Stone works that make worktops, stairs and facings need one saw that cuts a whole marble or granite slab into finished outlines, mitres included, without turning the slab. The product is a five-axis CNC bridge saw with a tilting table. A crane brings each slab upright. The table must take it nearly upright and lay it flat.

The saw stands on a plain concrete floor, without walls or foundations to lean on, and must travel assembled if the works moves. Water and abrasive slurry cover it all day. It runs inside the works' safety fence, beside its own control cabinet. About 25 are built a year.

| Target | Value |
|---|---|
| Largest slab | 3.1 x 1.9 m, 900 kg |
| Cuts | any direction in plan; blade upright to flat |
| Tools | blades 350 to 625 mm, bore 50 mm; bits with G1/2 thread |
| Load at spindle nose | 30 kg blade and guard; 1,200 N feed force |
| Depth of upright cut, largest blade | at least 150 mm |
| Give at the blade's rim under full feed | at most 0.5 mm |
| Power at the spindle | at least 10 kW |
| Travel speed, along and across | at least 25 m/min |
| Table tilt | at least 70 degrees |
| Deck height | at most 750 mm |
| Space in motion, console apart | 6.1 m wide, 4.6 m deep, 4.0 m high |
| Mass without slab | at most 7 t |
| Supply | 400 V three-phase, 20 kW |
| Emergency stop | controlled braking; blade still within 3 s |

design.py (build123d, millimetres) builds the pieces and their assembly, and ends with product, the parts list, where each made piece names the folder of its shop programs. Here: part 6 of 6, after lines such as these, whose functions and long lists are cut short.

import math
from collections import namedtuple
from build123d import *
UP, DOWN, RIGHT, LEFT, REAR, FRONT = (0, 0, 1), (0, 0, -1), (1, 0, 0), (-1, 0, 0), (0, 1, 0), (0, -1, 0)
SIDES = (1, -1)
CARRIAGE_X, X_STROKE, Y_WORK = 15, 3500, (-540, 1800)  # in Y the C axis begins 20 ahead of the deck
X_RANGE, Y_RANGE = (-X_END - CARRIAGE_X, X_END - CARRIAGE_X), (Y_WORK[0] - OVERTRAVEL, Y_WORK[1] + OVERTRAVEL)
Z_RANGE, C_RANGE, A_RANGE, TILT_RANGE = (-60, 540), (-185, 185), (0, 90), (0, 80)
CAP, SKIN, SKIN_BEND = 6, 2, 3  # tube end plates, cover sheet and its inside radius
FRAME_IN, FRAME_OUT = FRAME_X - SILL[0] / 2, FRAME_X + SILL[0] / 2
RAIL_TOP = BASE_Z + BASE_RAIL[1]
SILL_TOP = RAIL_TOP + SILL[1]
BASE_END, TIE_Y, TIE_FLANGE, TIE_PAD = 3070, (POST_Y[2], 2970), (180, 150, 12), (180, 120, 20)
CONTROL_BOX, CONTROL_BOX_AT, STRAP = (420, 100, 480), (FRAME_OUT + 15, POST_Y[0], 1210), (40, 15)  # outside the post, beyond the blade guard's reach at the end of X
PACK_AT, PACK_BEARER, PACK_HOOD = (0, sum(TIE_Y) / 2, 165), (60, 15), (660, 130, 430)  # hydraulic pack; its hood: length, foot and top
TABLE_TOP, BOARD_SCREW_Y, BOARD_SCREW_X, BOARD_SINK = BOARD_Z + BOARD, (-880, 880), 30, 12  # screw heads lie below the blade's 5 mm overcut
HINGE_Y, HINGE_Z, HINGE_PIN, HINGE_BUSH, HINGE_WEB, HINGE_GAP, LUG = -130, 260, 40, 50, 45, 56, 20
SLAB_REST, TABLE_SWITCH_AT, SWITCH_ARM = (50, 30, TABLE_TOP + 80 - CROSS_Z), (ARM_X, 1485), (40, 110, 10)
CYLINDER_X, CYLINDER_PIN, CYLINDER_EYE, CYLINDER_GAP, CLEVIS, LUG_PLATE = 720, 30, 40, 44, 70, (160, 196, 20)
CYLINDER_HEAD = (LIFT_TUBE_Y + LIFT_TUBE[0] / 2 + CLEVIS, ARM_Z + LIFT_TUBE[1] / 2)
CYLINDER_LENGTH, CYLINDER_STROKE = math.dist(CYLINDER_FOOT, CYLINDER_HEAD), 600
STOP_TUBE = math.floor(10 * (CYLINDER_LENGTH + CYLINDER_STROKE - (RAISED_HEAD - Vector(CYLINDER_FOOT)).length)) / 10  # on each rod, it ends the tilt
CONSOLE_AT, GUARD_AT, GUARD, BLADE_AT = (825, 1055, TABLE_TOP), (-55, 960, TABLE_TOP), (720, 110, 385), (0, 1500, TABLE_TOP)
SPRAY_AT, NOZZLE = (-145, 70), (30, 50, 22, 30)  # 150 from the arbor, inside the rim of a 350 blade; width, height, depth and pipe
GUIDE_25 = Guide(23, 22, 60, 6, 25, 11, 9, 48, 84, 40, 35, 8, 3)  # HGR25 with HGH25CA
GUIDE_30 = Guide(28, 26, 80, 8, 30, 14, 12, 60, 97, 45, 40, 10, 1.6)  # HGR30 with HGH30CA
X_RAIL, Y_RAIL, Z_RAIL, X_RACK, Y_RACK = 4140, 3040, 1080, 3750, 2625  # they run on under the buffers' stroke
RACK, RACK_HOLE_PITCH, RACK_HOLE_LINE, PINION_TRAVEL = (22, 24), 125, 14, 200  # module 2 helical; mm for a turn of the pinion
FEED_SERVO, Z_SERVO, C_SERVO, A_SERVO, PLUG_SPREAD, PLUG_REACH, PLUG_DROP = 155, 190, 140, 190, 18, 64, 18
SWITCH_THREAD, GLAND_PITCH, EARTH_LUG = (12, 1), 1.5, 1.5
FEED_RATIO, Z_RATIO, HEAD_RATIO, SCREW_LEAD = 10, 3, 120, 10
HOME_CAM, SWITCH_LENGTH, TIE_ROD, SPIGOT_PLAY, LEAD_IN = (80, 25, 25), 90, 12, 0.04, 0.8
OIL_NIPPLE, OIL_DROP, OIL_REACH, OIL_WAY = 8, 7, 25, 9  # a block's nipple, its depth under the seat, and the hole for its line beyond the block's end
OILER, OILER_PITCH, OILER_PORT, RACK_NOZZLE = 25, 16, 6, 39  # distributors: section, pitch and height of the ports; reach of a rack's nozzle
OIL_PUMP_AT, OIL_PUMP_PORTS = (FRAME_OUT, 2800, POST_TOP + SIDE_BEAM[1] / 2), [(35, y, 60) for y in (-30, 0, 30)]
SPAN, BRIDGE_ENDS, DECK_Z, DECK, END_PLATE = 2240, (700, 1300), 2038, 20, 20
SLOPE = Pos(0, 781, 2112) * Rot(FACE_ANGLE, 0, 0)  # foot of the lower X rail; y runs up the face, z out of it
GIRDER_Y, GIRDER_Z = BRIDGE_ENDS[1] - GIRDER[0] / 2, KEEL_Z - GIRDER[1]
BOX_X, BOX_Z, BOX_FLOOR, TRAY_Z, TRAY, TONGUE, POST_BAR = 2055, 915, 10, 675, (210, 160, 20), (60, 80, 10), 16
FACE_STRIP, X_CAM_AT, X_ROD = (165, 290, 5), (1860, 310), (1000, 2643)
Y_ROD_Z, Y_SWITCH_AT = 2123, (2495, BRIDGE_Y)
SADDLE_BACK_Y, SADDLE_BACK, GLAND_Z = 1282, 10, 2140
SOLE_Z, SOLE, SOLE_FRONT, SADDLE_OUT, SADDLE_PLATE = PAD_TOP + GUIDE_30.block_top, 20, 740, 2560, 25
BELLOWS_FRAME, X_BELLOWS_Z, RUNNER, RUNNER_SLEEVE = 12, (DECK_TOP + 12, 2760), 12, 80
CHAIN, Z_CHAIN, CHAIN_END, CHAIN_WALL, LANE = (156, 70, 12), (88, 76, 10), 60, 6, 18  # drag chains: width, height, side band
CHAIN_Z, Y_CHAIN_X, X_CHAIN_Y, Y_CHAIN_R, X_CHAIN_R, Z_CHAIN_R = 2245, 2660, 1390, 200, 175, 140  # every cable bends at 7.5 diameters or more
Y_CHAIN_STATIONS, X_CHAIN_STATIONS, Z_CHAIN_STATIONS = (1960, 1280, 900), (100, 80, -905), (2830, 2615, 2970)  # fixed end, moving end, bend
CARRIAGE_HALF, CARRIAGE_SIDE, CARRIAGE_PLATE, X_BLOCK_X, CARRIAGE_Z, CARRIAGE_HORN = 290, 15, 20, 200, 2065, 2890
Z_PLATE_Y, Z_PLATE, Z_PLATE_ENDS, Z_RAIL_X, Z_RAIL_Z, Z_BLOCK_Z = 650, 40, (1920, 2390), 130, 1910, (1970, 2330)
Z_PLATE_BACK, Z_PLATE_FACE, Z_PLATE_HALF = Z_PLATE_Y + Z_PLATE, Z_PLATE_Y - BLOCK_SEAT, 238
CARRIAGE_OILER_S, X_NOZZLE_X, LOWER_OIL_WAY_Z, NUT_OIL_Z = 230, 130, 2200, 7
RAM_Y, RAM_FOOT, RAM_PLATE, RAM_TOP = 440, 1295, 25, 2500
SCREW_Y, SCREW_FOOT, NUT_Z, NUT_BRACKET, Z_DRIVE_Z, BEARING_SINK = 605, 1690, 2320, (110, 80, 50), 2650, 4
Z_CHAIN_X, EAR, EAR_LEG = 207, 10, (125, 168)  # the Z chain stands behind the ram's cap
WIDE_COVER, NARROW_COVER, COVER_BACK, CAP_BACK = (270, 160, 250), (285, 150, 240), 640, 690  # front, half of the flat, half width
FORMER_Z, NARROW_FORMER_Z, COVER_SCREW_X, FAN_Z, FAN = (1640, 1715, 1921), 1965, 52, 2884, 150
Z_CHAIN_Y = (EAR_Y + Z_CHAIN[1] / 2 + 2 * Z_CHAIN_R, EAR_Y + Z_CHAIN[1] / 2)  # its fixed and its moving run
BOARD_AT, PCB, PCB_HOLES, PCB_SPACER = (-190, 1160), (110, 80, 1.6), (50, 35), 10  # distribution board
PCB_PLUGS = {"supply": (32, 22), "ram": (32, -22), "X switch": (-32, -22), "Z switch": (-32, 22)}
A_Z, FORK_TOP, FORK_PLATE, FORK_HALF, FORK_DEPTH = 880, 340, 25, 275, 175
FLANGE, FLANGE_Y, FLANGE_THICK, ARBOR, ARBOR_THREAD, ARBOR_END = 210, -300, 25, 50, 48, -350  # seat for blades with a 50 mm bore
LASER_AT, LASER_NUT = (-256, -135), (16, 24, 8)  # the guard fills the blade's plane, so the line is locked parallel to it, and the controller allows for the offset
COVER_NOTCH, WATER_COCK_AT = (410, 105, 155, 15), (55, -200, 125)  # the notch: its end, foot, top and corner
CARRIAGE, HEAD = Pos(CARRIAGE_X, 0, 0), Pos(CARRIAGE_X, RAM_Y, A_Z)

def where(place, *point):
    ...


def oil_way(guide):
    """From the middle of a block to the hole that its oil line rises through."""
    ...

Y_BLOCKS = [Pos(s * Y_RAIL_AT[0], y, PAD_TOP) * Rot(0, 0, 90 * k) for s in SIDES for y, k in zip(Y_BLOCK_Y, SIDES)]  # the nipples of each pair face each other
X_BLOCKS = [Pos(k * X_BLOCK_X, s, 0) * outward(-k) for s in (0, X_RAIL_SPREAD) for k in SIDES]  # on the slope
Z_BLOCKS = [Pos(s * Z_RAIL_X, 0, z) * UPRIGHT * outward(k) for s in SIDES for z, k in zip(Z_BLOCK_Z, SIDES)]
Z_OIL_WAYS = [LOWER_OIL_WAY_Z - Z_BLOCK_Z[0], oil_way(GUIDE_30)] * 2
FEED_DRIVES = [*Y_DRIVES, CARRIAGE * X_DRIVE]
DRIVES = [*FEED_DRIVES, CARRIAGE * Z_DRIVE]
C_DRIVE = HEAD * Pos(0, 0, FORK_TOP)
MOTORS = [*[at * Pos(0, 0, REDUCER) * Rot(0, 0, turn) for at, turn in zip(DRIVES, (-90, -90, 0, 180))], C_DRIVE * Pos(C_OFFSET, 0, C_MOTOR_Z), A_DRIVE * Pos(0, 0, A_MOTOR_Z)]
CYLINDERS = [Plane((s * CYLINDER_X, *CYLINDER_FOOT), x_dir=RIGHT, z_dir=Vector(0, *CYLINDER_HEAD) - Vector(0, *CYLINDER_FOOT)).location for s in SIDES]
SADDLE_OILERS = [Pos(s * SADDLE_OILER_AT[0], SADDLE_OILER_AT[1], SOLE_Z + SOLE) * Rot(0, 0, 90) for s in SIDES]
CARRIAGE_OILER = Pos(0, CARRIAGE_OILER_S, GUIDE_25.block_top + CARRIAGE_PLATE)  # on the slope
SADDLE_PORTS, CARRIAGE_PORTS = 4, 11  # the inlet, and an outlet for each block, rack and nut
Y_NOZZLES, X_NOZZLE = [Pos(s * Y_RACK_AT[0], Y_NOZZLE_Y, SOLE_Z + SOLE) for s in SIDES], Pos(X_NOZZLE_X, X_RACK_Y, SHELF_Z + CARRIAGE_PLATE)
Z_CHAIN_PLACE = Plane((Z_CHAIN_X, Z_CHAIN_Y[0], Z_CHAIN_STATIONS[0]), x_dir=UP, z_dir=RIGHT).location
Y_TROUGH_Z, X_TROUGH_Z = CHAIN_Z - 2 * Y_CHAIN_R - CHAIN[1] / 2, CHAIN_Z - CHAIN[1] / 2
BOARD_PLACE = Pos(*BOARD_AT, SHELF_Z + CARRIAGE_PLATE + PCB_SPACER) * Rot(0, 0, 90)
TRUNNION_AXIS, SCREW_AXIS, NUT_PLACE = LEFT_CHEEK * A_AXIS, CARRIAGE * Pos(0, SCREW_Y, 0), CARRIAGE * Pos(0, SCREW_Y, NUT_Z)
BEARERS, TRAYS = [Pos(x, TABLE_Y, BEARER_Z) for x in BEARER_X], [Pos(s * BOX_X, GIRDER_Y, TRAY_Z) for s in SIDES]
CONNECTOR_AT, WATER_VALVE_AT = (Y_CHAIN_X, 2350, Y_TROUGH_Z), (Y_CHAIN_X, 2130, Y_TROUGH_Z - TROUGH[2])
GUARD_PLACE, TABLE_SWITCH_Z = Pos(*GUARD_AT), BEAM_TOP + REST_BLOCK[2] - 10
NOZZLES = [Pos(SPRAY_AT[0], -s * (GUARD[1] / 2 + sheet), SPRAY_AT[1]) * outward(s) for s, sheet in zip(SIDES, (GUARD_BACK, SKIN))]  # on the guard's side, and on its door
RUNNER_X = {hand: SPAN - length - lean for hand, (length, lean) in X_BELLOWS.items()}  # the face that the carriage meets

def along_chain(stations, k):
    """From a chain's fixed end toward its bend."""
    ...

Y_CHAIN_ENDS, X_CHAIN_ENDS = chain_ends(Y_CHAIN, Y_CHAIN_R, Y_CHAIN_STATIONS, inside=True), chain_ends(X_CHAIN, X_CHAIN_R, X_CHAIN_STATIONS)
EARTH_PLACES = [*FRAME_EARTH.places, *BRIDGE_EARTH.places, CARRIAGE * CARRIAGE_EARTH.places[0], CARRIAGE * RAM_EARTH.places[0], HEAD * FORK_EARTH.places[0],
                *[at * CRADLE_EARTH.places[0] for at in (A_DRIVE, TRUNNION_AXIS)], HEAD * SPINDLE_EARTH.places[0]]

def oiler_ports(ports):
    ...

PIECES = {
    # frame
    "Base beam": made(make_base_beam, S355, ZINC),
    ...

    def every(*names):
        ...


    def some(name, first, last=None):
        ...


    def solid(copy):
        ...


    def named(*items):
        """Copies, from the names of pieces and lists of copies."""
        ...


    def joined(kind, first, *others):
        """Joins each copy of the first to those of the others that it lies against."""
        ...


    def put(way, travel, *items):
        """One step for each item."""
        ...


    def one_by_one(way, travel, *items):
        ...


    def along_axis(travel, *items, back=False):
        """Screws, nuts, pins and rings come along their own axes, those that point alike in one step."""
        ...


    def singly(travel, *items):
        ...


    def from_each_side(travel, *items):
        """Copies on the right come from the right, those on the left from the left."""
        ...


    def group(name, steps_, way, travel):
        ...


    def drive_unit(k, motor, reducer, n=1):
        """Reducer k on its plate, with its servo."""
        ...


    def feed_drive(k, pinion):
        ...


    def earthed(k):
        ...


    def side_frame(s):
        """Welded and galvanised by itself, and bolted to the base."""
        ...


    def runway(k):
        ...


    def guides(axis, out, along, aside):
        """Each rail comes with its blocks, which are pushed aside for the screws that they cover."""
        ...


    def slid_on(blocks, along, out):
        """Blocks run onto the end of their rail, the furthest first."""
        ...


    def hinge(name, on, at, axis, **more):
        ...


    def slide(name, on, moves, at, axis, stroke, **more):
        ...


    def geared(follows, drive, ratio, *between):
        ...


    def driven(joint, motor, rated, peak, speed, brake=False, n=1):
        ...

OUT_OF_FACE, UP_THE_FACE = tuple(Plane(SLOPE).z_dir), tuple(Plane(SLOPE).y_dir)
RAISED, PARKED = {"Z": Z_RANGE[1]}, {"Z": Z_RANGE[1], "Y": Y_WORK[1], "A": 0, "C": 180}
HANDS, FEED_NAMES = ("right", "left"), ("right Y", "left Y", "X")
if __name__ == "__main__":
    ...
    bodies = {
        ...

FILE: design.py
        "ram": named(some("Drive plate", 4), some("Reducer screw", 13, 16), some("Drive washer", 13, 16), some("Drive screw", 13, 16), some("Motor screw", 13, 20),
            "Z reducer case", "Z servo stator", "Ram channel", "Ram spine", "Ram pad", "Z rail", "Z rail screw", "Ram flange", "Ram top", "Wide former", "Narrow former",
            "Chain ear", some("Z chain bracket", 2), some("Chain end screw", 3, 4), "Z cam", "Z stop", "Z buffer", "Drive post", "Roof post", "Drive sleeve",
            "Thrust outer ring", "Bearing housing", "Bearing housing screw", "Screw support", "Support screw", "Foot outer ring", "Lower cover", "Waist cover",
            "Upper cover", "Ram cap", "Ram roof", "Ram back", "Cover screw", "Roof screw", "Fan", "Fan screw", "C reducer case", "C case screw", "C servo stator",
            "Z bellows", some("Z bellows frame", 1), some("Z bellows screw", 1, 2), some("Earth lug", 4), some("Earth screw", 4)),
        "fork": named(some("Motor screw", 21, 24), "C reducer output", "Fork top", "C output screw", "Drive cheek", "Bearing cheek", "Outer cheek", "Cheek band",
            "Cheek cover", "Cheek cover screw", "Fork arch", "Fork brow", "Hose shelf", "Fork hood", "Collar", "Hood screw", "Cover post", "Motor cover",
            "Motor cover end", "Motor cover screw", "Edge trim", "Junction box", "Junction screw", "Line laser", "A reducer case", "A case screw", "A servo stator",
            "Trunnion outer ring", "Trunnion seal", "Laser nut", "Collar screw", some("Dowel", 3), some("Earth lug", 5), some("Earth screw", 5)),
        "right Y rotor": named(some("Reducer input", 1), some("Servo rotor", 1)),
        "left Y rotor": named(some("Reducer input", 2), some("Servo rotor", 2)),
        "X rotor": named(some("Reducer input", 3), some("Servo rotor", 3)),
        "right Y pinion": named(some("Reducer output", 1), some("Y pinion", 1), some("Pinion screw", 1)),
        "left Y pinion": named(some("Reducer output", 2), some("Y pinion", 2), some("Pinion screw", 2)),
        "X pinion": named(some("Reducer output", 3), "X pinion", some("Pinion screw", 3)),
        "Z rotor": named("Z reducer input", "Z servo rotor"),
        "Z screw": named("Z reducer output", "Ball screw", "Thrust inner ring", "Locknut", "Coupling", "Foot inner ring"),
        "C rotor": named("C reducer input", "C servo rotor"),
        "A rotor": named("A reducer input", "A servo rotor"),
        "cradle": named("A reducer output", "Trunnion inner ring", "Cradle plate", "Drive hub", "Trunnion", "Hub screw", "Trunnion screw", some("End washer", 7),
            some("End screw", 7), "Spindle stator", "Spindle screw", "Guard screw", "Water cock", "Pull dowel", some("Earth lug", 6, 8), some("Earth screw", 6, 8)),
        "spindle": named("Spindle rotor", "Blade flange", "Blade nut"),
    }

    joins = [
        # frame: MAG fillet welds. Base, two side frames and rear frame are galvanised apart, and bolted together
        *joined("weld", "Base rail", "Beam stub", "Tie pad", "Sill", "Base cap", "Foot plate"),
        *joined("weld", "Sill", "Beam stub", "Post", "Diagonal", "Base cap"),
        *joined("weld", "Beam stub", "Stub plate", "Inner gusset"),
        *joined("weld", "Side beam", "Post", "Diagonal", "Beam cap", "Beam lug", "Trough bracket"),
        *joined("weld", "Post", "Inner gusset", "Outer gusset", "Box strap", "Console pad"),
        *joined("weld", "Base beam", "Beam plate", "Hinge back", "Lug plate", "Rest block", "Base tie", "Ring backing", "Foot plate", "Foot gusset"),
        *joined("weld", "Lug plate", "Cylinder lug"),
        *joined("weld", "Rest block", "Switch arm"),
        *joined("weld", "Foot plate", "Outer gusset", "Foot gusset"),
        *joined("weld", "Rear tie", "Tie flange", "Pack bearer", "Rack leg"),
        *joined("weld", "Rack leg", "Rack leg plate"),
        *joined("weld", "Hinge back", "Hinge foot", "Hinge rib", "Hinge lug"),
        *joined("weld", "Hinge foot", "Hinge rib"),
        *joined("glue", "Thrust washer", "Hinge lug"),  # bonded, so that they stay put while the table is lowered in
        *joined("weld", "Runway", "Runway lug", "Runway end", "Y rail pad", "Y rack pad", "Y stop", "Home cam", "Travel pad"),
        *joined("weld", "Trough bracket", "Y trough", "X trough", "Bridge back"),
        *joined("weld", "Lashing ring", "Ring plate", "Base cap"),
        *joined("glue", "Y bellows frame", "Front Y bellows", "Rear Y bellows"),
        *joined("weld", "Tool tray", "Tool bridge", "Tool screen"),
        *joined("rests", "Diamond bit", "Tool bridge"),
        # table
        *joined("weld", "Table arm", "Arm cap", "Lift tube", "Cross tube", "Hinge leaf"),
        *joined("weld", "Cross tube", "Cross tube cap", "Rest socket", "Middle pad"),
        *joined("weld", "Lift tube", "Cylinder lug"),
        *joined("weld", "Hinge web", "Hinge leaf"),
        *joined("press", "Hinge bush", "Hinge web"),
        *joined("weld", "Bearer cap", "Bearer"),
        *joined("glue", named("Lipping", "Middle lipping"), "Right board", "Left board", "Middle board"),
        *joined("weld", "Bracket back", "Arm bracket"),
        *joined("weld", "Arm sleeve", "Upper arm", "Lower arm"),
        *joined("weld", "Guard side", "Guard rim", "Guard post"),
        # these lie on the deck for the journey only, and are taken off or fitted before the table is tilted
        *joined("rests", named("Lower arm", "Console", "Blade", "Slab rest"), "Right board", "Left board", "Middle board"),
        *joined("rests", "Guard rim", some("Right board", 1), some("Left board", 1)),
        # bridge
        *joined("weld", "Bridge shell", "Diaphragm", "Deck", "Bridge back", "End plate", "Face strip", "X rail pad", "X rack pad", some("Home cam", 5, 6)),
        *joined("weld", "Deck", "Bridge back", "Keel", "Ledge rib", "End plate"),
        *joined("weld", "Keel", "Keel cap", "Ledge bar", "Ledge rib", "Girder"),
        *joined("weld", "Girder", "Girder cap", "Girder strip", "Hanging box"),
        *joined("weld", "Box floor", "Hanging box", "Tray rod"),
        *joined("weld", "Hanging tray", "Tray tongue"),
        *joined("weld", "End plate", "Bridge back", "X stop", "Saddle top", "Saddle shield"),
        *joined("weld", named("Sole", "Left sole"), "End plate", "Saddle cheek", "Saddle back", "Striker"),
        *joined("weld", "Saddle cheek", "Saddle top"),
        *joined("weld", "Saddle back", "Saddle top", "Saddle cheek", "End plate"),
        *joined("weld", "Saddle top", "Housing post", "Chain shelf"),
        *joined("glue", named("Right X bellows", "Left X bellows"), "X bellows frame", "Right runner", "Left runner"),
        # carriage and ram
        *joined("weld", "Carriage side", "Carriage back", "Carriage shelf", "Carriage ear"),
        *joined("press", "Dowel", "Carriage side", "Fork top"),
        *joined("press", "Pull dowel", "Cradle plate"),
        *joined("weld", "Ram channel", "Ram spine", "Ram flange", "Ram top", "Wide former", "Narrow former"),
        *joined("weld", "Ram spine", "Ram pad", "Ram flange", "Ram top", "Z cam"),
        *joined("weld", "Ram top", "Drive post", "Roof post", "Chain ear"),
        *joined("weld", "Ram flange", "Z stop"),
        *joined("glue", "Z bellows", "Z bellows frame"),
        *joined("press", "Ball screw", "Thrust inner ring", "Foot inner ring"),
        *joined("clamp", "Coupling", "Ball screw", "Z reducer output"),
        *joined("clamp", named("Reducer input", "Z reducer input", "C reducer input", "A reducer input"), "Servo rotor", "Z servo rotor", "C servo rotor", "A servo rotor"),
        # head
        *joined("weld", "Fork top", "Drive cheek", "Bearing cheek", "Cheek band", "Fork arch", "Fork brow"),
        *joined("weld", "Cheek band", "Drive cheek", "Bearing cheek", "Outer cheek", "Hose shelf"),
        *joined("weld", "Outer cheek", "Cover post"),
        *joined("weld", "Fork hood", "Collar"),
        *joined("weld", "Motor cover", "Motor cover end"),
        *joined("clamp", "Edge trim", "Motor cover"),
        *joined("press", "Trunnion inner ring", "Trunnion"),
        *joined("press", "Trunnion seal", "Bearing cheek"),
    ]

    order = [
        # frame
        *put(UP, 400, "Base beam"), *from_each_side(200, "Ring backing", "Beam plate"), *put(UP, 400, "Base tie"), *put(REAR, 200, some("Foot plate", 7, 8), "Foot gusset"),
        *put(FRONT, 200, "Hinge back", "Hinge lug", "Hinge foot", "Hinge rib", "Lug plate", some("Cylinder lug", 1, 4)), *put(UP, 200, "Rest block", "Switch arm"),
        *side_frame(1), *side_frame(-1), *along_axis(400, "Splice screw"),
        *group("rear frame", [*put(UP, 200, "Rear tie", "Pack bearer", "Rack leg", "Rack leg plate"), *from_each_side(50, "Tie flange")], UP, 400), *along_axis(40, "Tie bolt"),
        *runway(1), *runway(2), *singly(50, "Runway washer", "Runway bolt"),
        *put(DOWN, 120, "Levelling foot"), *singly(50, "Foot nut"), *along_axis(50, "Rest nut", "Rest bolt"), *put(FRONT, 120, "Thrust washer"),
        *put(FRONT, 100, "Right cladding", "Left cladding", "Middle cladding"), *along_axis(30, "Cladding screw"),
        *[step for k in (1, 2) for step in group(f"ring {k}", [*put(FRONT, 50, some("Ring plate", k), some("Lashing ring", k))], FRONT, 100)], *along_axis(30, "Ring screw"),
        *put(RIGHT, 150, "Control box"), *put(UP, 300, "Hydraulic pack", "Connector box"), *along_axis(30, "Control box screw", "Pack bolt", "Connector screw"),
        *put(UP, 400, "Pack hood"), *put(RIGHT, 150, "Oil pump"), *along_axis(30, "Pack hood screw", "Oil pump screw"),
        *put(DOWN, 100, "Water valve"), *along_axis(30, "Valve screw"), *put(UP, 100, some("Home switch", 5), some("Switch nut", 5)), *earthed(1),
        *group("tool rack", [*put(UP, 200, "Tool tray", "Tool bridge"), *put(REAR, 300, "Tool screen")], UP, 200), *along_axis(150, "Tool tray screw", "Diamond bit"),
        # Y guides and racks
        *guides("Y", UP, REAR, 200), *put(UP, 200, "Y rack"), *along_axis(50, "Y rack screw", some("Buffer", 1, 4)),
        # table
        *put(UP, 400, *[[f"Cylinder barrel-{k}", f"Cylinder rod-{k}"] for k in (1, 2)]),
        *group("table frame", [
            *put(UP, 200, "Table arm", "Lift tube", "Cross tube"), *put(FRONT, 50, some("Arm cap", 1, 2), "Rest socket", "Middle pad"), *put(REAR, 120, some("Arm cap", 3, 4), some("Cylinder lug", 5, 8)),
            *from_each_side(50, "Cross tube cap"), *put(DOWN, 150, "Hinge leaf", "Hinge web"), *along_axis(100, "Hinge bush")], UP, 1700),
        *along_axis(110, "Hinge pin", "Grease nipple"), *put(LEFT, 40, some("End washer", 1, 2)), *along_axis(40, some("End screw", 1, 2)),
        *singly(95, "Cylinder pin"), *one_by_one(LEFT, 40, some("End washer", 3, 6), some("End screw", 3, 6)),
        *[step for k in range(1, len(BEARERS) + 1) for step in group(f"bearer {k}", put(FRONT, 30, some("Bearer", k), some("Bearer cap", k)), UP, 200)], *along_axis(80, "Bearer screw"),
        *put(UP, 100, "Right board", "Left board", "Middle board", "Lipping", "Middle lipping"), *along_axis(50, "Board screw"),
        # bridge
        *group("bridge", [
            *put(UP, 100, "Bridge shell"), *put(REAR, 600, "Diaphragm"), *put(DOWN, 100, "Deck"), *put(REAR, 100, "Bridge back"), *put(DOWN, 250, "Keel"), *from_each_side(100, "Keel cap"),
            *put(FRONT, 100, "Ledge rib", "Ledge bar"), *put(DOWN, 100, "Girder", "Hanging box", "Box floor", "Tray rod"), *put(FRONT, 50, "Girder strip"),
            *from_each_side(350, "Girder cap", "End plate", "Sole", "Left sole", "Saddle cheek"), *put(UP, 550, "Saddle top", "Housing post", "X stop"), *put(RIGHT, 200, "Chain shelf"),
            *put(FRONT, 50, "Saddle shield", ["Striker-1", "Striker-3"]), *put(REAR, 50, "Saddle back", ["Striker-2", "Striker-4"]),
            *put(OUT_OF_FACE, 150, "Face strip", some("Home cam", 5, 6)), *one_by_one(OUT_OF_FACE, 150, "X rail pad"), *one_by_one(UP, 200, "X rack pad"),
            *put(REAR, 250, some("Trough bracket", 4, 8)), *put(UP, 600, "X trough"),
            *[step for k in (1, 2) for step in group(f"tray {k}", put(DOWN, 50, some("Hanging tray", k), some("Tray tongue", k)), DOWN, 50)], *along_axis(50, "Tray screw"),
            *put(OUT_OF_FACE, 150, "X rail"), *put(UP, 200, "X rack"), *along_axis(50, "X rail screw", "X rack screw", some("Buffer", 5, 6))], UP, 1600),
        *along_axis(200, some("Block washer", 1, 16), "Y block screw", some("Home switch", 1, 2), some("Switch nut", 1, 2), "Motor gland", "Switch gland"), *earthed(2),
        *put(UP, 200, "Saddle oiler", some("Oiler screw", 1, 4), some("Rack nozzle", 1, 2)),
        *slid_on([(f"X block-{k}", X_RAIL / 2 + 70 - CARRIAGE_X + (-1) ** k * X_BLOCK_X) for k in (2, 1, 4, 3)], RIGHT, OUT_OF_FACE),
        # carriage
        *group("carriage", [*put(UP, 100, "Carriage back"), *put(OUT_OF_FACE, 200, "Carriage side"), *put(DOWN, 50, "Carriage shelf"), *put(LEFT, 50, "Carriage ear"), *along_axis(30, some("Dowel", 1, 2))], OUT_OF_FACE, 900),
        *along_axis(200, "X block washer", "X block screw", some("Home switch", 3), some("Switch nut", 3), "Carriage oiler", some("Oiler screw", 5, 6), some("Rack nozzle", 3)), *feed_drive(3, "X pinion-1"),
        *put(UP, 60, "Board spacer", "Distribution board", "PCB screw", "Cable grip", "Grip screw"), *earthed(3),
        # ram
        *group("ram", [
            *put(UP, 100, "Ram channel"), *put(REAR, 100, "Ram spine", "Ram pad", "Z cam"), *put(DOWN, 100, "Ram flange"), *put(UP, 100, "Ram top", "Drive post", "Roof post", "Z stop"),
            *put(FRONT, 150, "Wide former", "Narrow former"), *put(REAR, 100, "Chain ear"), *along_axis(50, "Z buffer"), *earthed(4), *guides("Z", REAR, UP, -160),
            {"group": "ball screw", "steps": [*put(UP, 100, named("Ball screw", "Ball nut")), *put(DOWN, 700, "Nut bracket"), *along_axis(60, "Nut screw"),
                                              *put(DOWN, 40, named("Foot inner ring", "Foot outer ring"), "Screw support")]},
            {"put": ["@ball screw"], "path": [[0, 0, -110], [0, 200, 0]]}, *along_axis(60, "Support screw"),
            *put(UP, 150, *[[f"Thrust inner ring-{k}", f"Thrust outer ring-{k}"] for k in (1, 2)], "Locknut", "Bearing housing", "Bearing housing screw", "Coupling", "Drive sleeve"),
            *group("Z drive", drive_unit(4, "Z servo", "Z reducer"), UP, 500), *along_axis(400, some("Drive washer", 13, 16), some("Drive screw", 13, 16)),
            *put(REAR, 100, "Z plate"), *along_axis(100, some("Block washer", 17, 32), "Z block screw", "Nut bracket screw", some("Home switch", 4), some("Switch nut", 4)),
            *put(REAR, 150, named("Z bellows", "Z bellows frame")), *along_axis(30, "Z bellows screw"),
            *put(UP, 100, "Ram roof", "Roof screw"), *put(REAR, 100, "Ram back", some("Cover screw", 27, 30), some("Z chain bracket", 2)), *along_axis(40, some("Chain end screw", 3, 4)),
            *group("C drive", [*put(UP, 100, named("C reducer case", "C reducer input", "C reducer output"), named("C servo stator", "C servo rotor")), *along_axis(200, some("Motor screw", 17, 20))], DOWN, 350),
            *along_axis(80, "C case screw")], FRONT, 900),
        *along_axis(80, "Z plate screw"), *put(UP, 100, some("Z chain bracket", 1)), *along_axis(40, "Z chain screw"),
        # head
        *group("fork", [
            *put(UP, 100, "Fork top"), *put(DOWN, 450, "Drive cheek", "Bearing cheek", "Cheek band"), *put(RIGHT, 200, some("Outer cheek", 1), "Cover post"), *put(LEFT, 50, some("Outer cheek", 2)),
            *put(FRONT, 100, "Fork arch", "Fork brow", "Hose shelf"), *group("laser", put(UP, 40, "Line laser", "Laser nut"), DOWN, 150), *earthed(5),
            *group("hood", [*put(UP, 60, "Fork hood", "Collar"), *along_axis(20, "Collar screw")], UP, 120), *along_axis(30, "Hood screw"), *put(RIGHT, 120, "Junction box", "Junction screw"),
            *put(RIGHT, 320, named("A reducer case", "A reducer input", "A reducer output")), *along_axis(60, "A case screw"),
            *put(RIGHT, 220, named("A servo stator", "A servo rotor")), *along_axis(220, some("Motor screw", 21, 24)), *put(LEFT, 130, "Trunnion seal")], DOWN, 75),
        *along_axis(60, some("Dowel", 3), "C output screw"), *put(LEFT, 40, "Drive hub", some("Cradle plate", 1)), *along_axis(90, "Hub screw"), *earthed(6),
        *put(RIGHT, 60, "Trunnion"), *put(RIGHT, 40, some("Cradle plate", 2)), *along_axis(60, "Trunnion screw"), *earthed(7),
        *put(LEFT, 130, named("Trunnion inner ring", "Trunnion outer ring"), some("End washer", 7), some("End screw", 7), "Cheek cover", "Cheek cover screw"),
        *put(FRONT, 600, named("Spindle stator", "Spindle rotor")), *singly(48, "Pull dowel", "Spindle screw"), *earthed(8), *put(RIGHT, 40, "Water cock"), *along_axis(40, "Guard screw"), *one_by_one(FRONT, 100, "Blade flange", "Blade nut"),
        *group("motor cover", [*put(RIGHT, 200, "Motor cover", "Motor cover end"), *put(LEFT, 150, "Edge trim")], RIGHT, 200), *along_axis(30, "Motor cover screw"),
        # chains, bellows and covers
        *one_by_one(UP, 100, some("Chain bracket", 1, 3)), *put(REAR, 250, some("Chain bracket", 4)), *singly(30, "Trough screw", some("Chain end screw", 1, 2), "X chain screw"),
        *put(UP, 350, *[[cloth_, frame] for cloth_, frame in zip(named("Front Y bellows", "Rear Y bellows"), every("Y bellows frame"))]),
        *put(UP, 800, *[[f"{hand} X bellows-1", f"X bellows frame-{k}", f"{hand} runner-1"] for k, hand in ((1, "Right"), (2, "Left"))]),
        *along_axis(40, "Y bellows screw", "X bellows screw"), *along_axis(4600, "Y bellows rod", "X bellows rod"), *along_axis(40, "Rod nut"),
        *feed_drive(1, "Y pinion-1"), *feed_drive(2, "Y pinion-2"),
        *put(UP, 500, "Housing lid"), *put(FRONT, 50, ["Housing panel-1", "Housing panel-4"]), *put(REAR, 15, ["Housing panel-2", "Housing panel-3"]), *along_axis(15, "Housing screw"),
        *put(UP, 400, "Carriage hood", "Carriage hood screw"), *put(FRONT, 450, "Lower cover", "Waist cover", "Upper cover"), *along_axis(30, some("Cover screw", 1, 20)),
        *group("ram cap", [*put(FRONT, 50, "Ram cap"), *put(REAR, 450, "Fan"), *along_axis(30, "Fan screw")], FRONT, 450), *along_axis(30, some("Cover screw", 21, 26)),
        # laid on the table for the journey
        *group("console arm", [
            *put(UP, 100, "Bracket back"), *put(FRONT, 50, some("Arm bracket", 2)), *put(REAR, 50, some("Arm bracket", 1)), *group("upper arm", put(FRONT, 100, "Upper arm", some("Arm sleeve", 2, 3)), UP, 200), *put(REAR, 50, some("Arm link", 1)),
            *put(FRONT, 100, "Lower arm", some("Arm sleeve", 1), some("Arm link", 2)), *along_axis(130, "Arm bolt", "Arm nut")], UP, 300),
        *group("blade guard", [*put(UP, 50, "Guard rim"), *put(FRONT, 50, "Guard side", some("Spray nozzle", 1)), *along_axis(30, some("Spray screw", 1, 2)), *put(REAR, 130, "Guard post"),
                               *group("guard door", [*put(REAR, 50, "Guard door", some("Spray nozzle", 2)), *along_axis(30, some("Spray screw", 3, 4))], REAR, 130), *put(REAR, 50, "Guard knob")], UP, 300),
        *put(UP, 100, "Console", "Blade", "Slab rest"),
    ]

    Station = namedtuple("Station", "body point heading across")

    def leaving(body, point, heading, across=RIGHT):
        return [Station(body, Vector(point), Vector(heading), Vector(across))]

    def onward(before, radius, *corners, body=None):
        """Straights and bends from the last station through the corners, to the last of them; None keeps a coordinate."""
        on, point, heading, across = before[-1]
        points, stations = [point], []
        for corner in corners:
            points.append(Vector(*[old if new is None else new for old, new in zip(points[-1], corner)]))
        for corner, beyond in zip(points[1:], points[2:]):
            turned = (beyond - corner).normalized()
            angle = heading.get_angle(turned)
            tangent = radius * math.tan(math.radians(angle / 2))
            stations.append(Station(body or on, corner - heading * tangent, heading, across))
            heading, across = turned, across.rotate(Axis((0, 0, 0), heading.cross(turned)), angle)
            stations.append(Station(body or on, corner + heading * tangent, heading, across))
        return [*stations, Station(body or on, points[-1], heading, across)]

    def then(before, radius, *corners, body=None):
        return before + onward(before, radius, *corners, body=body)

    def lane(stations, across, up):
        """The way of one cable in the bundle."""
        return [s._replace(point=s.point + (s.across * across + s.heading.cross(s.across) * up) * LANE) for s in stations]

    def cable(kind, stations):
        apart = [s for k, s in enumerate(stations) if k == 0 or (s.point - stations[k - 1].point).length > 1]
        return {"d": kind[0], "finish": kind[1], "through": [[s.body, list(s.point), list(s.heading)] for s in apart]}

    def side_bands(chain_, ends, radius, stations, *on):
        nose, apex, half = CHAIN_END + 25, along_chain(stations, 2) + radius, (chain_[0] - chain_[2]) / 2
        bands = []
        for z in (half, -half):
            at = lambda x, y: where(ends[0], x, y, z)
            loop = then(leaving(on[0], at(nose, 0), Plane(ends[0]).x_dir), radius, at(apex, 0), at(apex, 2 * radius), at(apex - radius, 2 * radius), body=on[1])
            bands.append(cable((1.5 * chain_[2], "black plastic"), then(loop, 0, at(along_chain(stations, 1) + nose, 2 * radius), body=on[2])))
        return bands

    def plugs(k):
        """The power and the encoder plug of motor k."""
        return [where(MOTORS[k], s * PLUG_SPREAD, PLUG_REACH, (FEED_SERVO, FEED_SERVO, FEED_SERVO, Z_SERVO, C_SERVO, A_SERVO)[k] - PLUG_DROP) for s in SIDES]

    POWER, ENCODER, SIGNALS, SENSOR = (12, "orange rubber"), (9, "green rubber"), (9, "grey rubber"), (5, "black rubber")
    SPINDLE_LEAD, WATER, HOSE, CONDUIT = (16, "black rubber"), (16, "#b4b6c6 plastic"), (14, "black rubber"), (36, "black plastic")
    CONTROL, EARTH, OIL, AIR = (12, "black rubber"), (6, "green-yellow plastic"), (4, "black plastic"), (8, "grey plastic")

    # The bundle: connector box, Y chain, X chain, over the carriage, Z chain, down the ram, through the C bore into the A motor's cover
    lower_y, apex_y, apex_x = CHAIN_Z - 2 * Y_CHAIN_R, Y_CHAIN_STATIONS[2] - Y_CHAIN_R, X_CHAIN_STATIONS[2] - X_CHAIN_R
    riser_x, upper_x, apex_z = CARRIAGE_X + Z_CHAIN_X, CHAIN_Z + 2 * X_CHAIN_R, Z_CHAIN_STATIONS[2] + Z_CHAIN_R
    y_run = then(leaving("frame", (Y_CHAIN_X, CONNECTOR_AT[1] - 150, lower_y), FRONT), Y_CHAIN_R, (None, apex_y, None), (None, None, CHAIN_Z), (None, Y_CHAIN_STATIONS[2], None))
    y_run = then(y_run, 100, (None, X_CHAIN_Y, None), (Y_CHAIN_X - 100, None, None), body="bridge")
    x_run = onward(y_run, X_CHAIN_R, (apex_x, None, None), (None, None, upper_x), (X_CHAIN_STATIONS[2], None, None))
    x_run = then(x_run, 70, (riser_x, None, None), (None, None, upper_x + 70), body="carriage")
    over = onward(x_run, 70, (None, None, Z_CHAIN_STATIONS[0] - 70), (None, Z_CHAIN_Y[0] + 75, None))
    z_run = onward(over, 70, (None, Z_CHAIN_Y[0], None), (None, None, Z_CHAIN_STATIONS[0] + CHAIN_END))
    z_run = then(z_run, Z_CHAIN_R, (None, None, apex_z), (None, Z_CHAIN_Y[1], None), (None, None, Z_CHAIN_STATIONS[1] + CHAIN_END), body="ram")
    z_run = then(z_run, 70, (None, None, Z_CHAIN_STATIONS[1] - 70), (None, RAM_Y + 80, None))
    arch = onward(z_run, 70, (None, RAM_Y, None), (CARRIAGE_X, None, None), (None, None, RAM_TOP - 2 * RAM_PLATE))
    down = leaving("ram", (CARRIAGE_X, RAM_Y, 2100), DOWN, REAR)  # the bundle is laid a quarter turn round; from here it hangs free, and twists with C
    across_fork = onward(down, 66, where(HEAD, 0, 0, 275), where(HEAD, 100, 0, 275), where(HEAD, 250, 0, 235), where(HEAD, 285, 0, 235), body="fork")
    to_carriage = y_run + x_run
    to_ram = to_carriage + over + z_run
    to_fork = to_ram + arch + down + across_fork

    def to_right_saddle(up, radius, end, *corners, across=-2):
        return then(lane(y_run, across, up), radius, (end.X, None, None), (None, None, GLAND_Z), *corners, end)

    def to_left_saddle(up, radius, end, *corners, across=-3):
        z, y = CHAIN_Z - up * LANE, X_CHAIN_Y + up * LANE
        return then(lane(y_run, across, up), radius, (2290, None, None), (2160, None, z - 83), (-2060, None, None), (-2220, y, GLAND_Z), (end.X, None, None), *corners, end)

    def to_spindle(up, x, y, end):
        """A bow in the motor cover holds the 150 mm that A draws out through the notch on its way to 90 degrees."""
        out = then(lane(to_fork, 0, up), 49, (CARRIAGE_X + x, None, None), (None, RAM_Y + 99, None), (None, None, A_Z + 130), (None, RAM_Y - 110, None))
        loop = then(out, 50, (None, RAM_Y + y, None), where(HEAD, end + 175, y, 60), where(HEAD, end + 105, y, 60), where(HEAD, end + 65, y, 125))
        return then(loop[:-1], 50, where(HEAD, end + 65, y, 125), where(HEAD, end, y, 125), body="cradle")

    def lug(k, off=0, along=11):
        """The tab of an earth lug, or a point off it."""
        return where(EARTH_PLACES[k], along, 0, off)

    def board_plug(name):
        return where(CARRIAGE * BOARD_PLACE, *PCB_PLUGS[name], PCB[2] + 9)

    def switch_plug(k, beyond=0):
        return where(solid(f"Home switch-{k}").location, 0, 0, SWITCH_LENGTH + beyond)

    def from_connector(y, z, radius, *corners):
        return then(leaving("frame", (Y_CHAIN_X + 70, CONNECTOR_AT[1] + y, Y_TROUGH_Z + 90), RIGHT, REAR), radius, (Y_CHAIN_X + 130, None, None), (None, None, z), (FRAME_OUT + 25, None, None), *corners)

    def to_pack(y, z, down_y, tie_y, x, *corners):
        """Down behind the third post, and along the front tie to the open end of the hood."""
        return from_connector(y, z, 40, (None, down_y, None), (None, None, SILL_TOP + 10), (FRAME_IN - 60, None, None), (FRAME_IN - 320, tie_y, RAIL_TOP + 8), (x, None, None), *corners)

    def hose(k, port):
        n = 2 * k + (port > 0)
        inlet = where(Pos(*PACK_AT), 160, -160, 50 + 25 * n)
        start = leaving(f"barrel {k + 1}", where(CYLINDERS[k], 12 * port, 85, 110), Plane(CYLINDERS[k]).y_dir)
        return then(start, 45, where(CYLINDERS[k], 12 * port, 178 - 9 * port, 110), (None, 1720 + 25 * n, None), (400 + 20 * n, None, inlet.Z), (None, inlet.Y, None), inlet, body="frame")

    def from_oil_pump(k, onward_):
        """From outlet k along the runway into the Y chain."""
        entry = onward_[0].point
        start = leaving("frame", Vector(OIL_PUMP_AT) + Vector(OIL_PUMP_PORTS[k]), UP)
        return then(start, 20, (None, None, lower_y + 45 + 8 * k), (None, 2170, None), (entry.X, 2100, None), (None, 2030, entry.Z), (None, Y_CHAIN_STATIONS[0], None)) + onward_[1:]

    def oiler_port(oiler, ports, k, off=0):
        return where(oiler * Pos(0, 0, off), *oiler_ports(ports)[k])

    def oil_line(body, oiler, ports, k, *corners):
        return cable(OIL, then(leaving(body, oiler_port(oiler, ports, k), Plane(oiler).z_dir), 12, oiler_port(oiler, ports, k, 20), *corners))

    def to_block(block, guide, over_seat, way=None):
        """Through the hole in the plate, and along the rail to the nipple."""
        way, z = way or oil_way(guide), guide.block_top - OIL_DROP
        return where(block, way, 0, guide.block_top + over_seat), where(block, way, 0, z), where(block, guide.block_length / 2 + OIL_NIPPLE, 0, z)

    def to_rack(nozzle):
        return where(nozzle, 0, 0, 35), where(nozzle, 0, 0, 2 * OILER_PORT)

    def saddle_oil(k):
        line = lambda port, corners: oil_line("bridge", SADDLE_OILERS[k], SADDLE_PORTS, port, *corners)
        inlet, (route, across, up) = oiler_port(SADDLE_OILERS[k], SADDLE_PORTS, 2), ((to_right_saddle, -1.5, 0.5), (to_left_saddle, -2.5, -0.5))[k]
        return [cable(OIL, from_oil_pump(k, route(up, 20, inlet, (None, inlet.Y, None), across=across))), line(1, to_rack(Y_NOZZLES[k])),
                *[line(port, to_block(block, GUIDE_30, SOLE + 45)) for port, block in zip((0, 3), Y_BLOCKS[2 * k:])]]

    def carriage_oil():
        oiler, nozzle = CARRIAGE * SLOPE * CARRIAGE_OILER, CARRIAGE * X_NOZZLE
        line, port = lambda k, corners: oil_line("carriage", oiler, CARRIAGE_PORTS, k, *corners), lambda k, off=0: oiler_port(oiler, CARRIAGE_PORTS, k, off)
        feed = then(lane(to_carriage, -1, 1), 20, (None, None, 2715), (CARRIAGE_X + 150, 1300, None), (None, 900, None), port(6, 40), port(6))
        return [cable(OIL, from_oil_pump(2, feed)), line(7, [(nozzle.position.X, 880, to_rack(nozzle)[0].Z), *to_rack(nozzle)]),
                line(5, [where(NUT_PLACE, 0, Z_PLATE_BACK + 16 - SCREW_Y, NUT_OIL_Z), where(NUT_PLACE, 0, 31 + OIL_NIPPLE, NUT_OIL_Z)]),
                *[line(k, to_block(CARRIAGE * SLOPE * block, GUIDE_25, CARRIAGE_PLATE + 16)) for k, block in zip((8, 2, 10, 0), X_BLOCKS)],
                *[line(k, to_block(CARRIAGE * block, GUIDE_30, Z_PLATE + 16, way)) for k, block, way in zip((9, 4, 1, 3), Z_BLOCKS, Z_OIL_WAYS)]]

    def nozzle_port(k, *point):
        return where(GUARD_PLACE * NOZZLES[k], point[0], -NOZZLE[2] / 2, point[1])

    def tray_hose(s, y, x0, x1):
        x = lambda inward: s * (BOX_X - inward)
        return then(leaving("bridge", (x(x0), GIRDER_Y + y, BOX_Z - BOX_FLOOR), DOWN), 40, (None, None, BOX_Z - 60), (x(x1), None, TRAY_Z + 50), (None, None, TRAY_Z + TRAY[2]))

    ram_lead = then(leaving("carriage", board_plug("ram"), UP), 20, (None, None, over[-1].point.Z - LANE), (None, over[-1].point.Y + 22, None), (riser_x - LANE, None, None), (None, over[-1].point.Y, None)) + lane(z_run, -1, 1)
    cradle_earth = lane(to_ram + arch + down + across_fork[:4], 0.5, -0.5)  # its slack hangs between cradle and cheek, clear of the spindle's swing
    cradle_earth = then(cradle_earth, 18, cradle_earth[-1].point + cradle_earth[-1].heading * 50, (None, None, A_Z + 210), (None, RAM_Y + 95, A_Z + 190), (None, lug(5).Y, A_Z + 140), lug(5, 40, 19))
    fan_plug, head_lead = where(CARRIAGE, 85, WIDE_COVER[0] + SKIN + 51, FAN_Z + 14), lane(down + across_fork, -1, 1)
    pack_motor, pack_valve, valve = Vector(PACK_AT) + Vector(170, 100, 90), Vector(PACK_AT) + Vector(120, -120, 150), Vector(WATER_VALVE_AT)
    water_in = then(leaving("frame", valve + Vector(50, 0, -37), RIGHT, REAR), 50, (Y_CHAIN_X + 130, None, None), (None, None, lower_y + 85), (Y_CHAIN_X, None, None), (None, 2020, lower_y + LANE), (None, Y_CHAIN_STATIONS[0], None))

    # Supply. The cabinet stands by itself and is left out; its cables end at the connector box, whose plugs bear 63 A.
    #   400 V three-phase, through a lockable isolator and 50 A fuses. Behind the main contactor: the spindle's inverter (40 A fuses) and six servo
    #     drivers (16 A breaker each). Behind a contactor of its own: the hydraulic pack (motor breaker set to 3.5 A).
    #   24 V DC, 10 A, from the cabinet's power supply, each branch fused at 2 A: brakes, valves, oil pump, console, control box, distribution board.
    #   5 V, 0.3 A from each servo driver: its encoder.
    # Y right, Y left, X, Z, A: drivers of 5.4 A, 17 A peak; C: 3.5 A, 11 A peak. A's is set to load its reducer with 490 N m at most, and 900 for short times. Each has a power cable 4 x 1.5 mm2 (Z and A with a pair
    #   for the brake, 0.5 A from the driver's brake output) and an encoder cable 3 x 2 x 0.25 mm2.
    # Spindle: inverter of 24 A, 44 A peak, with braking chopper and resistor; cable 4 x 6 mm2 with a pair for the thermistor. Its fan is on its shaft.
    # Water: 3 bar, through the 24 V valve and a hose of 12 mm bore (30 l/min) to the cock on the spindle, and on through the shaft or to the
    #   guard's two nozzles. The valve's pressure switch stops the cut when water fails.
    # Oil: the 24 V pump sends a shot every half hour to three distributors, and these to twelve blocks, three racks and the ball nut.
    # Earth: a core in each power cable, and a wire of 6 mm2 from the box's earth bar to a stud on each link that carries electrics, and on the spindle's case.
    #   Shaft and flanges turn and have no stud; they meet the earthed case only through the spindle's bearings.
    # Hydraulic pack: an armoured cable 4 x 1.5 mm2 for its motor, and another, 4 x 0.75 mm2, for the two 24 V valve outputs.
    # Home switches: inputs of the controller; those of Y direct, those of X and Z through the board. In X and Y a cam beyond each end of the
    #   working stroke trips them, and the axis stops. Ram fan and line laser: the board's 24 V.
    # Stop buttons on console and control box: two channels of a safety relay, stop category 1. The drivers brake their axes (the bridge from
    #   500 mm/s in 0.15 s and 40 mm) and the brakes of Z and A close; the inverter brakes the blade into its resistor (0.5 kg m2 from 1450 rpm in
    #   1.1 s, a bit from 6000 rpm in 2 s). After 3 s the relay takes the torque off and opens both contactors. If the mains fail, relays short
    #   the servos' windings, which brakes them, and the buffers take what is left.
    # Doors of the works' fence: spring-locked switches, released only when the torque is off and a monitor on the spindle's leads reports standstill.
    # Table: the console's loading key takes the torque off axes and spindle, and closes the pack's contactor, whether the doors are open or shut.
    #   The table then moves only while its button is held at the console, outside the fence, and only with the head parked: Y at the rear, Z up,
    #   A at 0 and C at 180, the blade behind. Axes and spindle run only with the key turned back and the table's switch reporting it down.
    #   The console's conduit, 6 m long, runs along its arm and the right side beam to the connector box; it is unplugged and coiled for the journey.
    cables = [
        *[cable(kind, to_right_saddle(up, 38, end, (None, 1050, None), (None, None, end.Z))) for kind, up, end in zip((POWER, ENCODER), (0, -1), plugs(0))],
        *[cable(kind, to_left_saddle(up, 38, end, (None, 1050, None), (None, None, end.Z))) for kind, up, end in zip((POWER, ENCODER), (-1, 0), plugs(1))],
        cable(SENSOR, to_right_saddle(1, 20, switch_plug(1), (None, Y_SWITCH_AT[1], None))),
        cable(SENSOR, to_left_saddle(1, 20, switch_plug(2), (None, Y_SWITCH_AT[1], None))),
        *[cable(kind, then(lane(to_carriage, across, 0), 38, (None, None, end.Z), (end.X, None, None), end)) for kind, across, end in zip((POWER, ENCODER), (2, 3), plugs(2))],
        *[cable(kind, then(lane(to_ram, across, -1), 38, (None, RAM_Y + across * LANE, None), (None, None, end.Z), (end.X, None, None), end)) for kind, across, end in zip((POWER, ENCODER), (0, 1), plugs(3))],
        *[cable(kind, then(lane(to_ram + arch + down, s, s), 38, (None, None, 2000), (end.X, end.Y + 42, 1750), (None, None, end.Z), end)) for kind, s, end in zip((POWER, ENCODER), SIDES, plugs(4))],
        *[cable(kind, then(lane(to_fork, s, 0), 37, (CARRIAGE_X + 323, None, None), (None, None, A_Z + 159), (end.X, None, None), end)) for kind, s, end in zip((POWER, ENCODER), SIDES, plugs(5))],
        cable(SPINDLE_LEAD, to_spindle(0, 350, -165, WATER_COCK_AT[0])),
        cable(WATER, water_in + to_spindle(1, 385, WATER_COCK_AT[1], WATER_COCK_AT[0] + 40)[1:]),
        cable(WATER, then(leaving("table", nozzle_port(0, -NOZZLE[0] / 2 - 20, 0), LEFT, REAR), 50, (GUARD_AT[0] - GUARD[0] / 2 - 70, None, None), (None, GUARD_AT[1] + 200, TABLE_TOP + 8), (100, None, None))),  # uncoupled from the cock
        cable(WATER, then(leaving("table", nozzle_port(0, 0, NOZZLE[1] / 2 + 25), UP), 50, (None, None, TABLE_TOP + GUARD[2] + 50), (None, nozzle_port(1, 0, 0).Y, None), nozzle_port(1, 0, NOZZLE[1] / 2 + 25))),
        cable(SENSOR, then(leaving("frame", valve + Vector(20, 0, -85), RIGHT, REAR), 20, (Y_CHAIN_X + 110, None, None), (None, CONNECTOR_AT[1] - 110, None), (None, None, Y_TROUGH_Z + 90), (Y_CHAIN_X + 70, None, None))),
        cable(SIGNALS, then(lane(to_carriage, 2, 1), 30, (None, None, 2740), (board_plug("supply").X, None, None), (None, board_plug("supply").Y, None), board_plug("supply"))),
        *[cable(SENSOR, then(leaving("carriage", board_plug(name), UP), 16, (None, None, 2700), (None, switch_plug(k, 30).Y, None), (switch_plug(k).X, None, None), switch_plug(k, 30), switch_plug(k))) for name, k in (("X switch", 3), ("Z switch", 4))],
        cable(SENSOR, then(ram_lead, 20, (None, RAM_Y + 55, None), (CARRIAGE_X + 140, None, None), (None, None, fan_plug.Z), (None, 385, None), (fan_plug.X, None, None), fan_plug)),
        cable(SENSOR, then(then(leaving("ram", fan_plug - Vector(0, 0, 28), REAR), 20, (None, 385, None), (CARRIAGE_X - 45, None, None), (None, None, 2600), (None, RAM_Y, 2540), (None, None, arch[-1].point.Z)) + head_lead, 18, where(HEAD, 330, -LANE, 235 + LANE), where(HEAD, 330, -45, 290))),
        cable(SENSOR, then(leaving("fork", where(HEAD, FORK_HALF + SKIN, LASER_AT[1], 300), LEFT, REAR), 0, where(HEAD, LASER_AT[0] + 11, LASER_AT[1], 300))),
        cable(EARTH, then(leaving("frame", (Y_CHAIN_X, CONNECTOR_AT[1] + 150, Y_TROUGH_Z + 70), REAR), 20, (None, lug(0).Y, None), (None, None, lug(0).Z), lug(0))),
        cable(EARTH, then(lane(y_run, -2.5, 0.5), 20, (lug(1).X, None, None), (None, None, lug(1).Z), lug(1))),
        cable(EARTH, then(lane(to_carriage, 3, 1), 20, (None, None, 2715), (lug(2).X, lug(2).Y, None), lug(2))),
        cable(EARTH, then(lane(to_ram, -0.5, -0.5), 20, (None, lug(3).Y, None), (lug(3).X, None, None), lug(3))),
        cable(EARTH, then(lane(to_fork, -0.5, 0.5), 18, (CARRIAGE_X + 312, None, None), lug(4, 312 - FORK_HALF - EARTH_LUG), lug(4))),
        cable(EARTH, then(cradle_earth, 0, lug(5, 0, 19), body="cradle")),
        cable(EARTH, then(leaving("cradle", lug(5), UP), 18, lug(5, 40), lug(6, 40), lug(6))),
        cable(EARTH, then(leaving("cradle", lug(6, 0, 19), UP), 18, (None, None, lug(7, 3).Z), (None, RAM_Y - 80, None), (lug(7, 3, 16).X, None, None), lug(7, 3, 16))),
        cable(CONTROL, from_connector(-10, 1560, 40, (None, 370, None), (None, None, 890), (CONTROL_BOX_AT[0] + 50, CONTROL_BOX_AT[1] + 150, None), (None, None, CONTROL_BOX_AT[2] - CONTROL_BOX[2] / 2))),
        cable(SENSOR, from_connector(30, 1540, 25, (None, TABLE_SWITCH_AT[1], None), (None, None, SILL_TOP + 5), (FRAME_IN - 30, None, None), (None, None, 200), (TABLE_SWITCH_AT[0], None, None), switch_plug(5))),
        cable(CONTROL, to_pack(70, 1520, 2590, TIE_Y[0] - 12, 600, (None, pack_motor.Y, pack_motor.Z), pack_motor)),
        cable(SIGNALS, to_pack(110, 1500, 2560, TIE_Y[0] + 12, 640, (None, pack_valve.Y, pack_valve.Z + 50), (pack_valve.X, None, None), pack_valve)),
        cable(SENSOR, then(leaving("frame", (Y_CHAIN_X - 40, CONNECTOR_AT[1] + 150, Y_TROUGH_Z + 90), REAR), 20, (None, 2640, None), (None, None, OIL_PUMP_AT[2]), (None, OIL_PUMP_AT[1] - 55, None))),
        *saddle_oil(0), *saddle_oil(1), *carriage_oil(),
        *[cable(AIR, tray_hose(s, *way)) for s in SIDES for way in ((-25, 135, 85), (25, 110, 20))],
        *[cable(HOSE, hose(k, port)) for k in (0, 1) for port in SIDES],
        cable(CONDUIT, then(leaving("table", (CONSOLE_AT[0] - 125, 1160, TABLE_TOP + 20), LEFT, REAR), 110, (-650, None, None), (-1000, 800, 820), (-1400, 780, 920), (-1680, None, 900),
                            (None, None, TABLE_TOP + 20), (-200, None, None), (None, 550, None), (-650, None, None), (-1000, 660, 820), (-1400, None, 940), (-1680, None, 720), (-1540, 420, 740))),
        *side_bands(CHAIN, Y_CHAIN_ENDS, Y_CHAIN_R, Y_CHAIN_STATIONS, "frame", "frame", "bridge"),
        *side_bands(CHAIN, X_CHAIN_ENDS, X_CHAIN_R, X_CHAIN_STATIONS, "bridge", "bridge", "carriage"),
        *side_bands(Z_CHAIN, [CARRIAGE * Z_CHAIN_PLACE], Z_CHAIN_R, Z_CHAIN_STATIONS, "carriage", "ram", "ram"),
    ]

    product = {
        "name": "Five-axis CNC bridge saw for stone",
        "yearly": 25,
        "pieces": {name: what for name, (_, what) in PIECES.items()},
        "bodies": bodies,
        "joins": joins,
        "joints": [
            slide("Y", "frame", "bridge", Y_BLOCKS[0].position, REAR, Y_RANGE, after=RAISED),
            slide("X", "bridge", "carriage", SLOPE.position, RIGHT, X_RANGE, after=RAISED),
            slide("Z", "carriage", "ram", (CARRIAGE * Z_BLOCKS[0]).position, UP, Z_RANGE),
            hinge("C", "ram", C_DRIVE.position, UP, moves="fork", range=list(C_RANGE), after=RAISED),
            hinge("A", "fork", HEAD.position, RIGHT, moves="cradle", range=list(A_RANGE), after=RAISED),
            hinge("spindle", "cradle", HEAD.position, FRONT),
            hinge("table", "frame", (0, HINGE_Y, HINGE_Z), RIGHT, range=list(TILT_RANGE), after=PARKED),
            *[hinge(f"barrel {k + 1}", "frame", at.position, RIGHT) for k, at in enumerate(CYLINDERS)],
            *[slide(f"rod {k + 1}", f"barrel {k + 1}", f"rod {k + 1}", at.position, Plane(at).z_dir, (-10, CYLINDER_STROKE - STOP_TUBE)) for k, at in enumerate(CYLINDERS)],
            *[hinge(f"{name} {shaft}", on, at.position, UP) for name, on, at in zip(FEED_NAMES, ("bridge", "bridge", "carriage"), FEED_DRIVES) for shaft in ("pinion", "rotor")],
            *[hinge(name, "ram", DRIVES[3].position, UP) for name in ("Z screw", "Z rotor")],
            *[slide(f"{hand} runner", "bridge", f"{hand} runner", (s * RUNNER_X[s], *X_ROD), (s, 0, 0), (0, SPAN - RUNNER_SLEEVE - RUNNER_X[s])) for hand, s in zip(HANDS, SIDES)],
            hinge("C rotor", "ram", MOTORS[4].position, UP),
            hinge("A rotor", "fork", MOTORS[5].position, RIGHT),
        ],
        "loops": [{"between": [f"rod {k + 1}", "table"], "at": [s * CYLINDER_X, *CYLINDER_HEAD], "axis": list(RIGHT)} for k, s in enumerate(SIDES)],
        "couples": [
            geared("right Y pinion", "Y", -360 / PINION_TRAVEL, "Y pinion-1", "Y rack-1"),
            geared("left Y pinion", "Y", 360 / PINION_TRAVEL, "Y pinion-2", "Y rack-2"),
            geared("X pinion", "X", 360 / PINION_TRAVEL, "X pinion-1", "X rack-1"),
            *[geared(f"{name} rotor", f"{name} pinion", FEED_RATIO, f"Reducer input-{k + 1}", f"Reducer output-{k + 1}") for k, name in enumerate(FEED_NAMES)],
            geared("Z screw", "Z", 360 / SCREW_LEAD, "Ball screw-1", "Ball nut-1"),
            geared("Z rotor", "Z screw", Z_RATIO, "Z reducer input-1", "Z reducer output-1"),
            *[geared(f"{axis} rotor", axis, -HEAD_RATIO, f"{axis} reducer input-1", f"{axis} reducer output-1") for axis in "CA"],
        ],
        "stops": [
            *[{"joint": "Y", "at": at, "between": [f"Striker-{k}", f"Buffer-{k}"]} for at, k in zip(Y_RANGE, (1, 2))],
            *[{"joint": "X", "at": at, "between": [f"Carriage side-{k}", f"Buffer-{k + 4}"]} for at, k in zip(X_RANGE, (2, 1))],
            *[{"joint": "Z", "at": at, "between": ["Z plate-1", f"Z buffer-{k}"]} for at, k in zip(Z_RANGE, (2, 1))],
            {"joint": "table", "at": TILT_RANGE[0], "between": ["Table arm-1", "Rest bolt-2"]},
            {"joint": "table", "at": TILT_RANGE[1], "between": ["Cylinder rod-1", "Cylinder barrel-1"]},
        ],
        # Ratings: motor torque x ratio x efficiency (0.92 rack, 0.85 screw, 0.8 cycloidal); A's, the limit of its reducer; the table's, two cylinders at 100 and 120 bar
        # on their shortest lever, 0.27 m, x 0.9. With its slab the table asks 17 kN m, and passes its dead point at 72 degrees.
        "drives": [
            driven("Y", "Servo", 4800, 13000, 500),
            driven("X", "Servo", 2400, 6500, 500, n=3),
            driven("Z", "Z servo", 13000, 26000, 83, brake=True),
            driven("C", "C servo", 460, 900, 90),
            driven("A", "A servo", 490, 900, 75, brake=True),
            driven("spindle", "Spindle", 72, 140, 8700),  # at 1450 rpm; above it the torque falls, to 17 N m at 6000
            {"joint": "table", "by": ["Cylinder barrel-1", "Cylinder rod-1"], "rated": 24000, "peak": 29000, "speed": 1.4, "brake": True},  # both cylinders; their holding valves are the brake
        ],
        "tools": [{"on": "Spindle rotor-1", "at": [CARRIAGE_X, RAM_Y + FLANGE_Y, A_Z], "payload_kg": 30}],  # blade and guard
        "slings": [*[[f"{hand.title()} X bellows-1", "bridge", f"{hand} runner"] for hand in HANDS], ["Z bellows-1", "ram", "carriage"]],
        "followers": [{"joint": f"{hand} runner", "between": [f"{hand.title()} runner-1", f"Carriage side-{k + 1}"], "toward": -1} for k, hand in enumerate(HANDS)],
        "cables": cables,
        "order": order,
        "carries": [{"on": named("Right board", "Left board", "Middle board"), "newtons": 8800}],  # a 900 kg slab
        "show": [
            {"move": {"Z": 450}, "seconds": 1},
            {"move": {"X": 1300, "Y": -200}, "seconds": 1.2},
            {"move": {"Z": 30, "spindle": 720}, "seconds": 0.8},
            {"move": {"X": 450, "spindle": 2880}, "seconds": 1.5, "steady": True},
            {"move": {"Z": 450}, "seconds": 0.6},
            {"move": {"C": 90, "A": 45, "X": 1350, "Y": Y_WORK[0]}, "seconds": 1.2},
            {"move": {"Z": 200, "spindle": 3600}, "seconds": 0.5},
            {"move": {"Y": 1650, "spindle": 5760}, "seconds": 1.5, "steady": True},
            {"move": {**RAISED, "A": 90}, "seconds": 1},
            {"move": {**PARKED, "X": 0}, "seconds": 1.2},
            {"move": {"table": 15}, "seconds": 1},
            {"move": {"table": 0}, "seconds": 0.8},
        ],
        "spec": {
            "grams": 5500000,
            "volts": 400, "watts": 20000,  # the board, switches and valves have 24 V from the cabinet
            "loads": [{"on": "Spindle rotor-1", "newtons": 1200, "way": list(RIGHT), "at": [CARRIAGE_X, RAM_Y + FLANGE_Y, A_Z]}],  # feed force of a full cut in granite
        },
    }
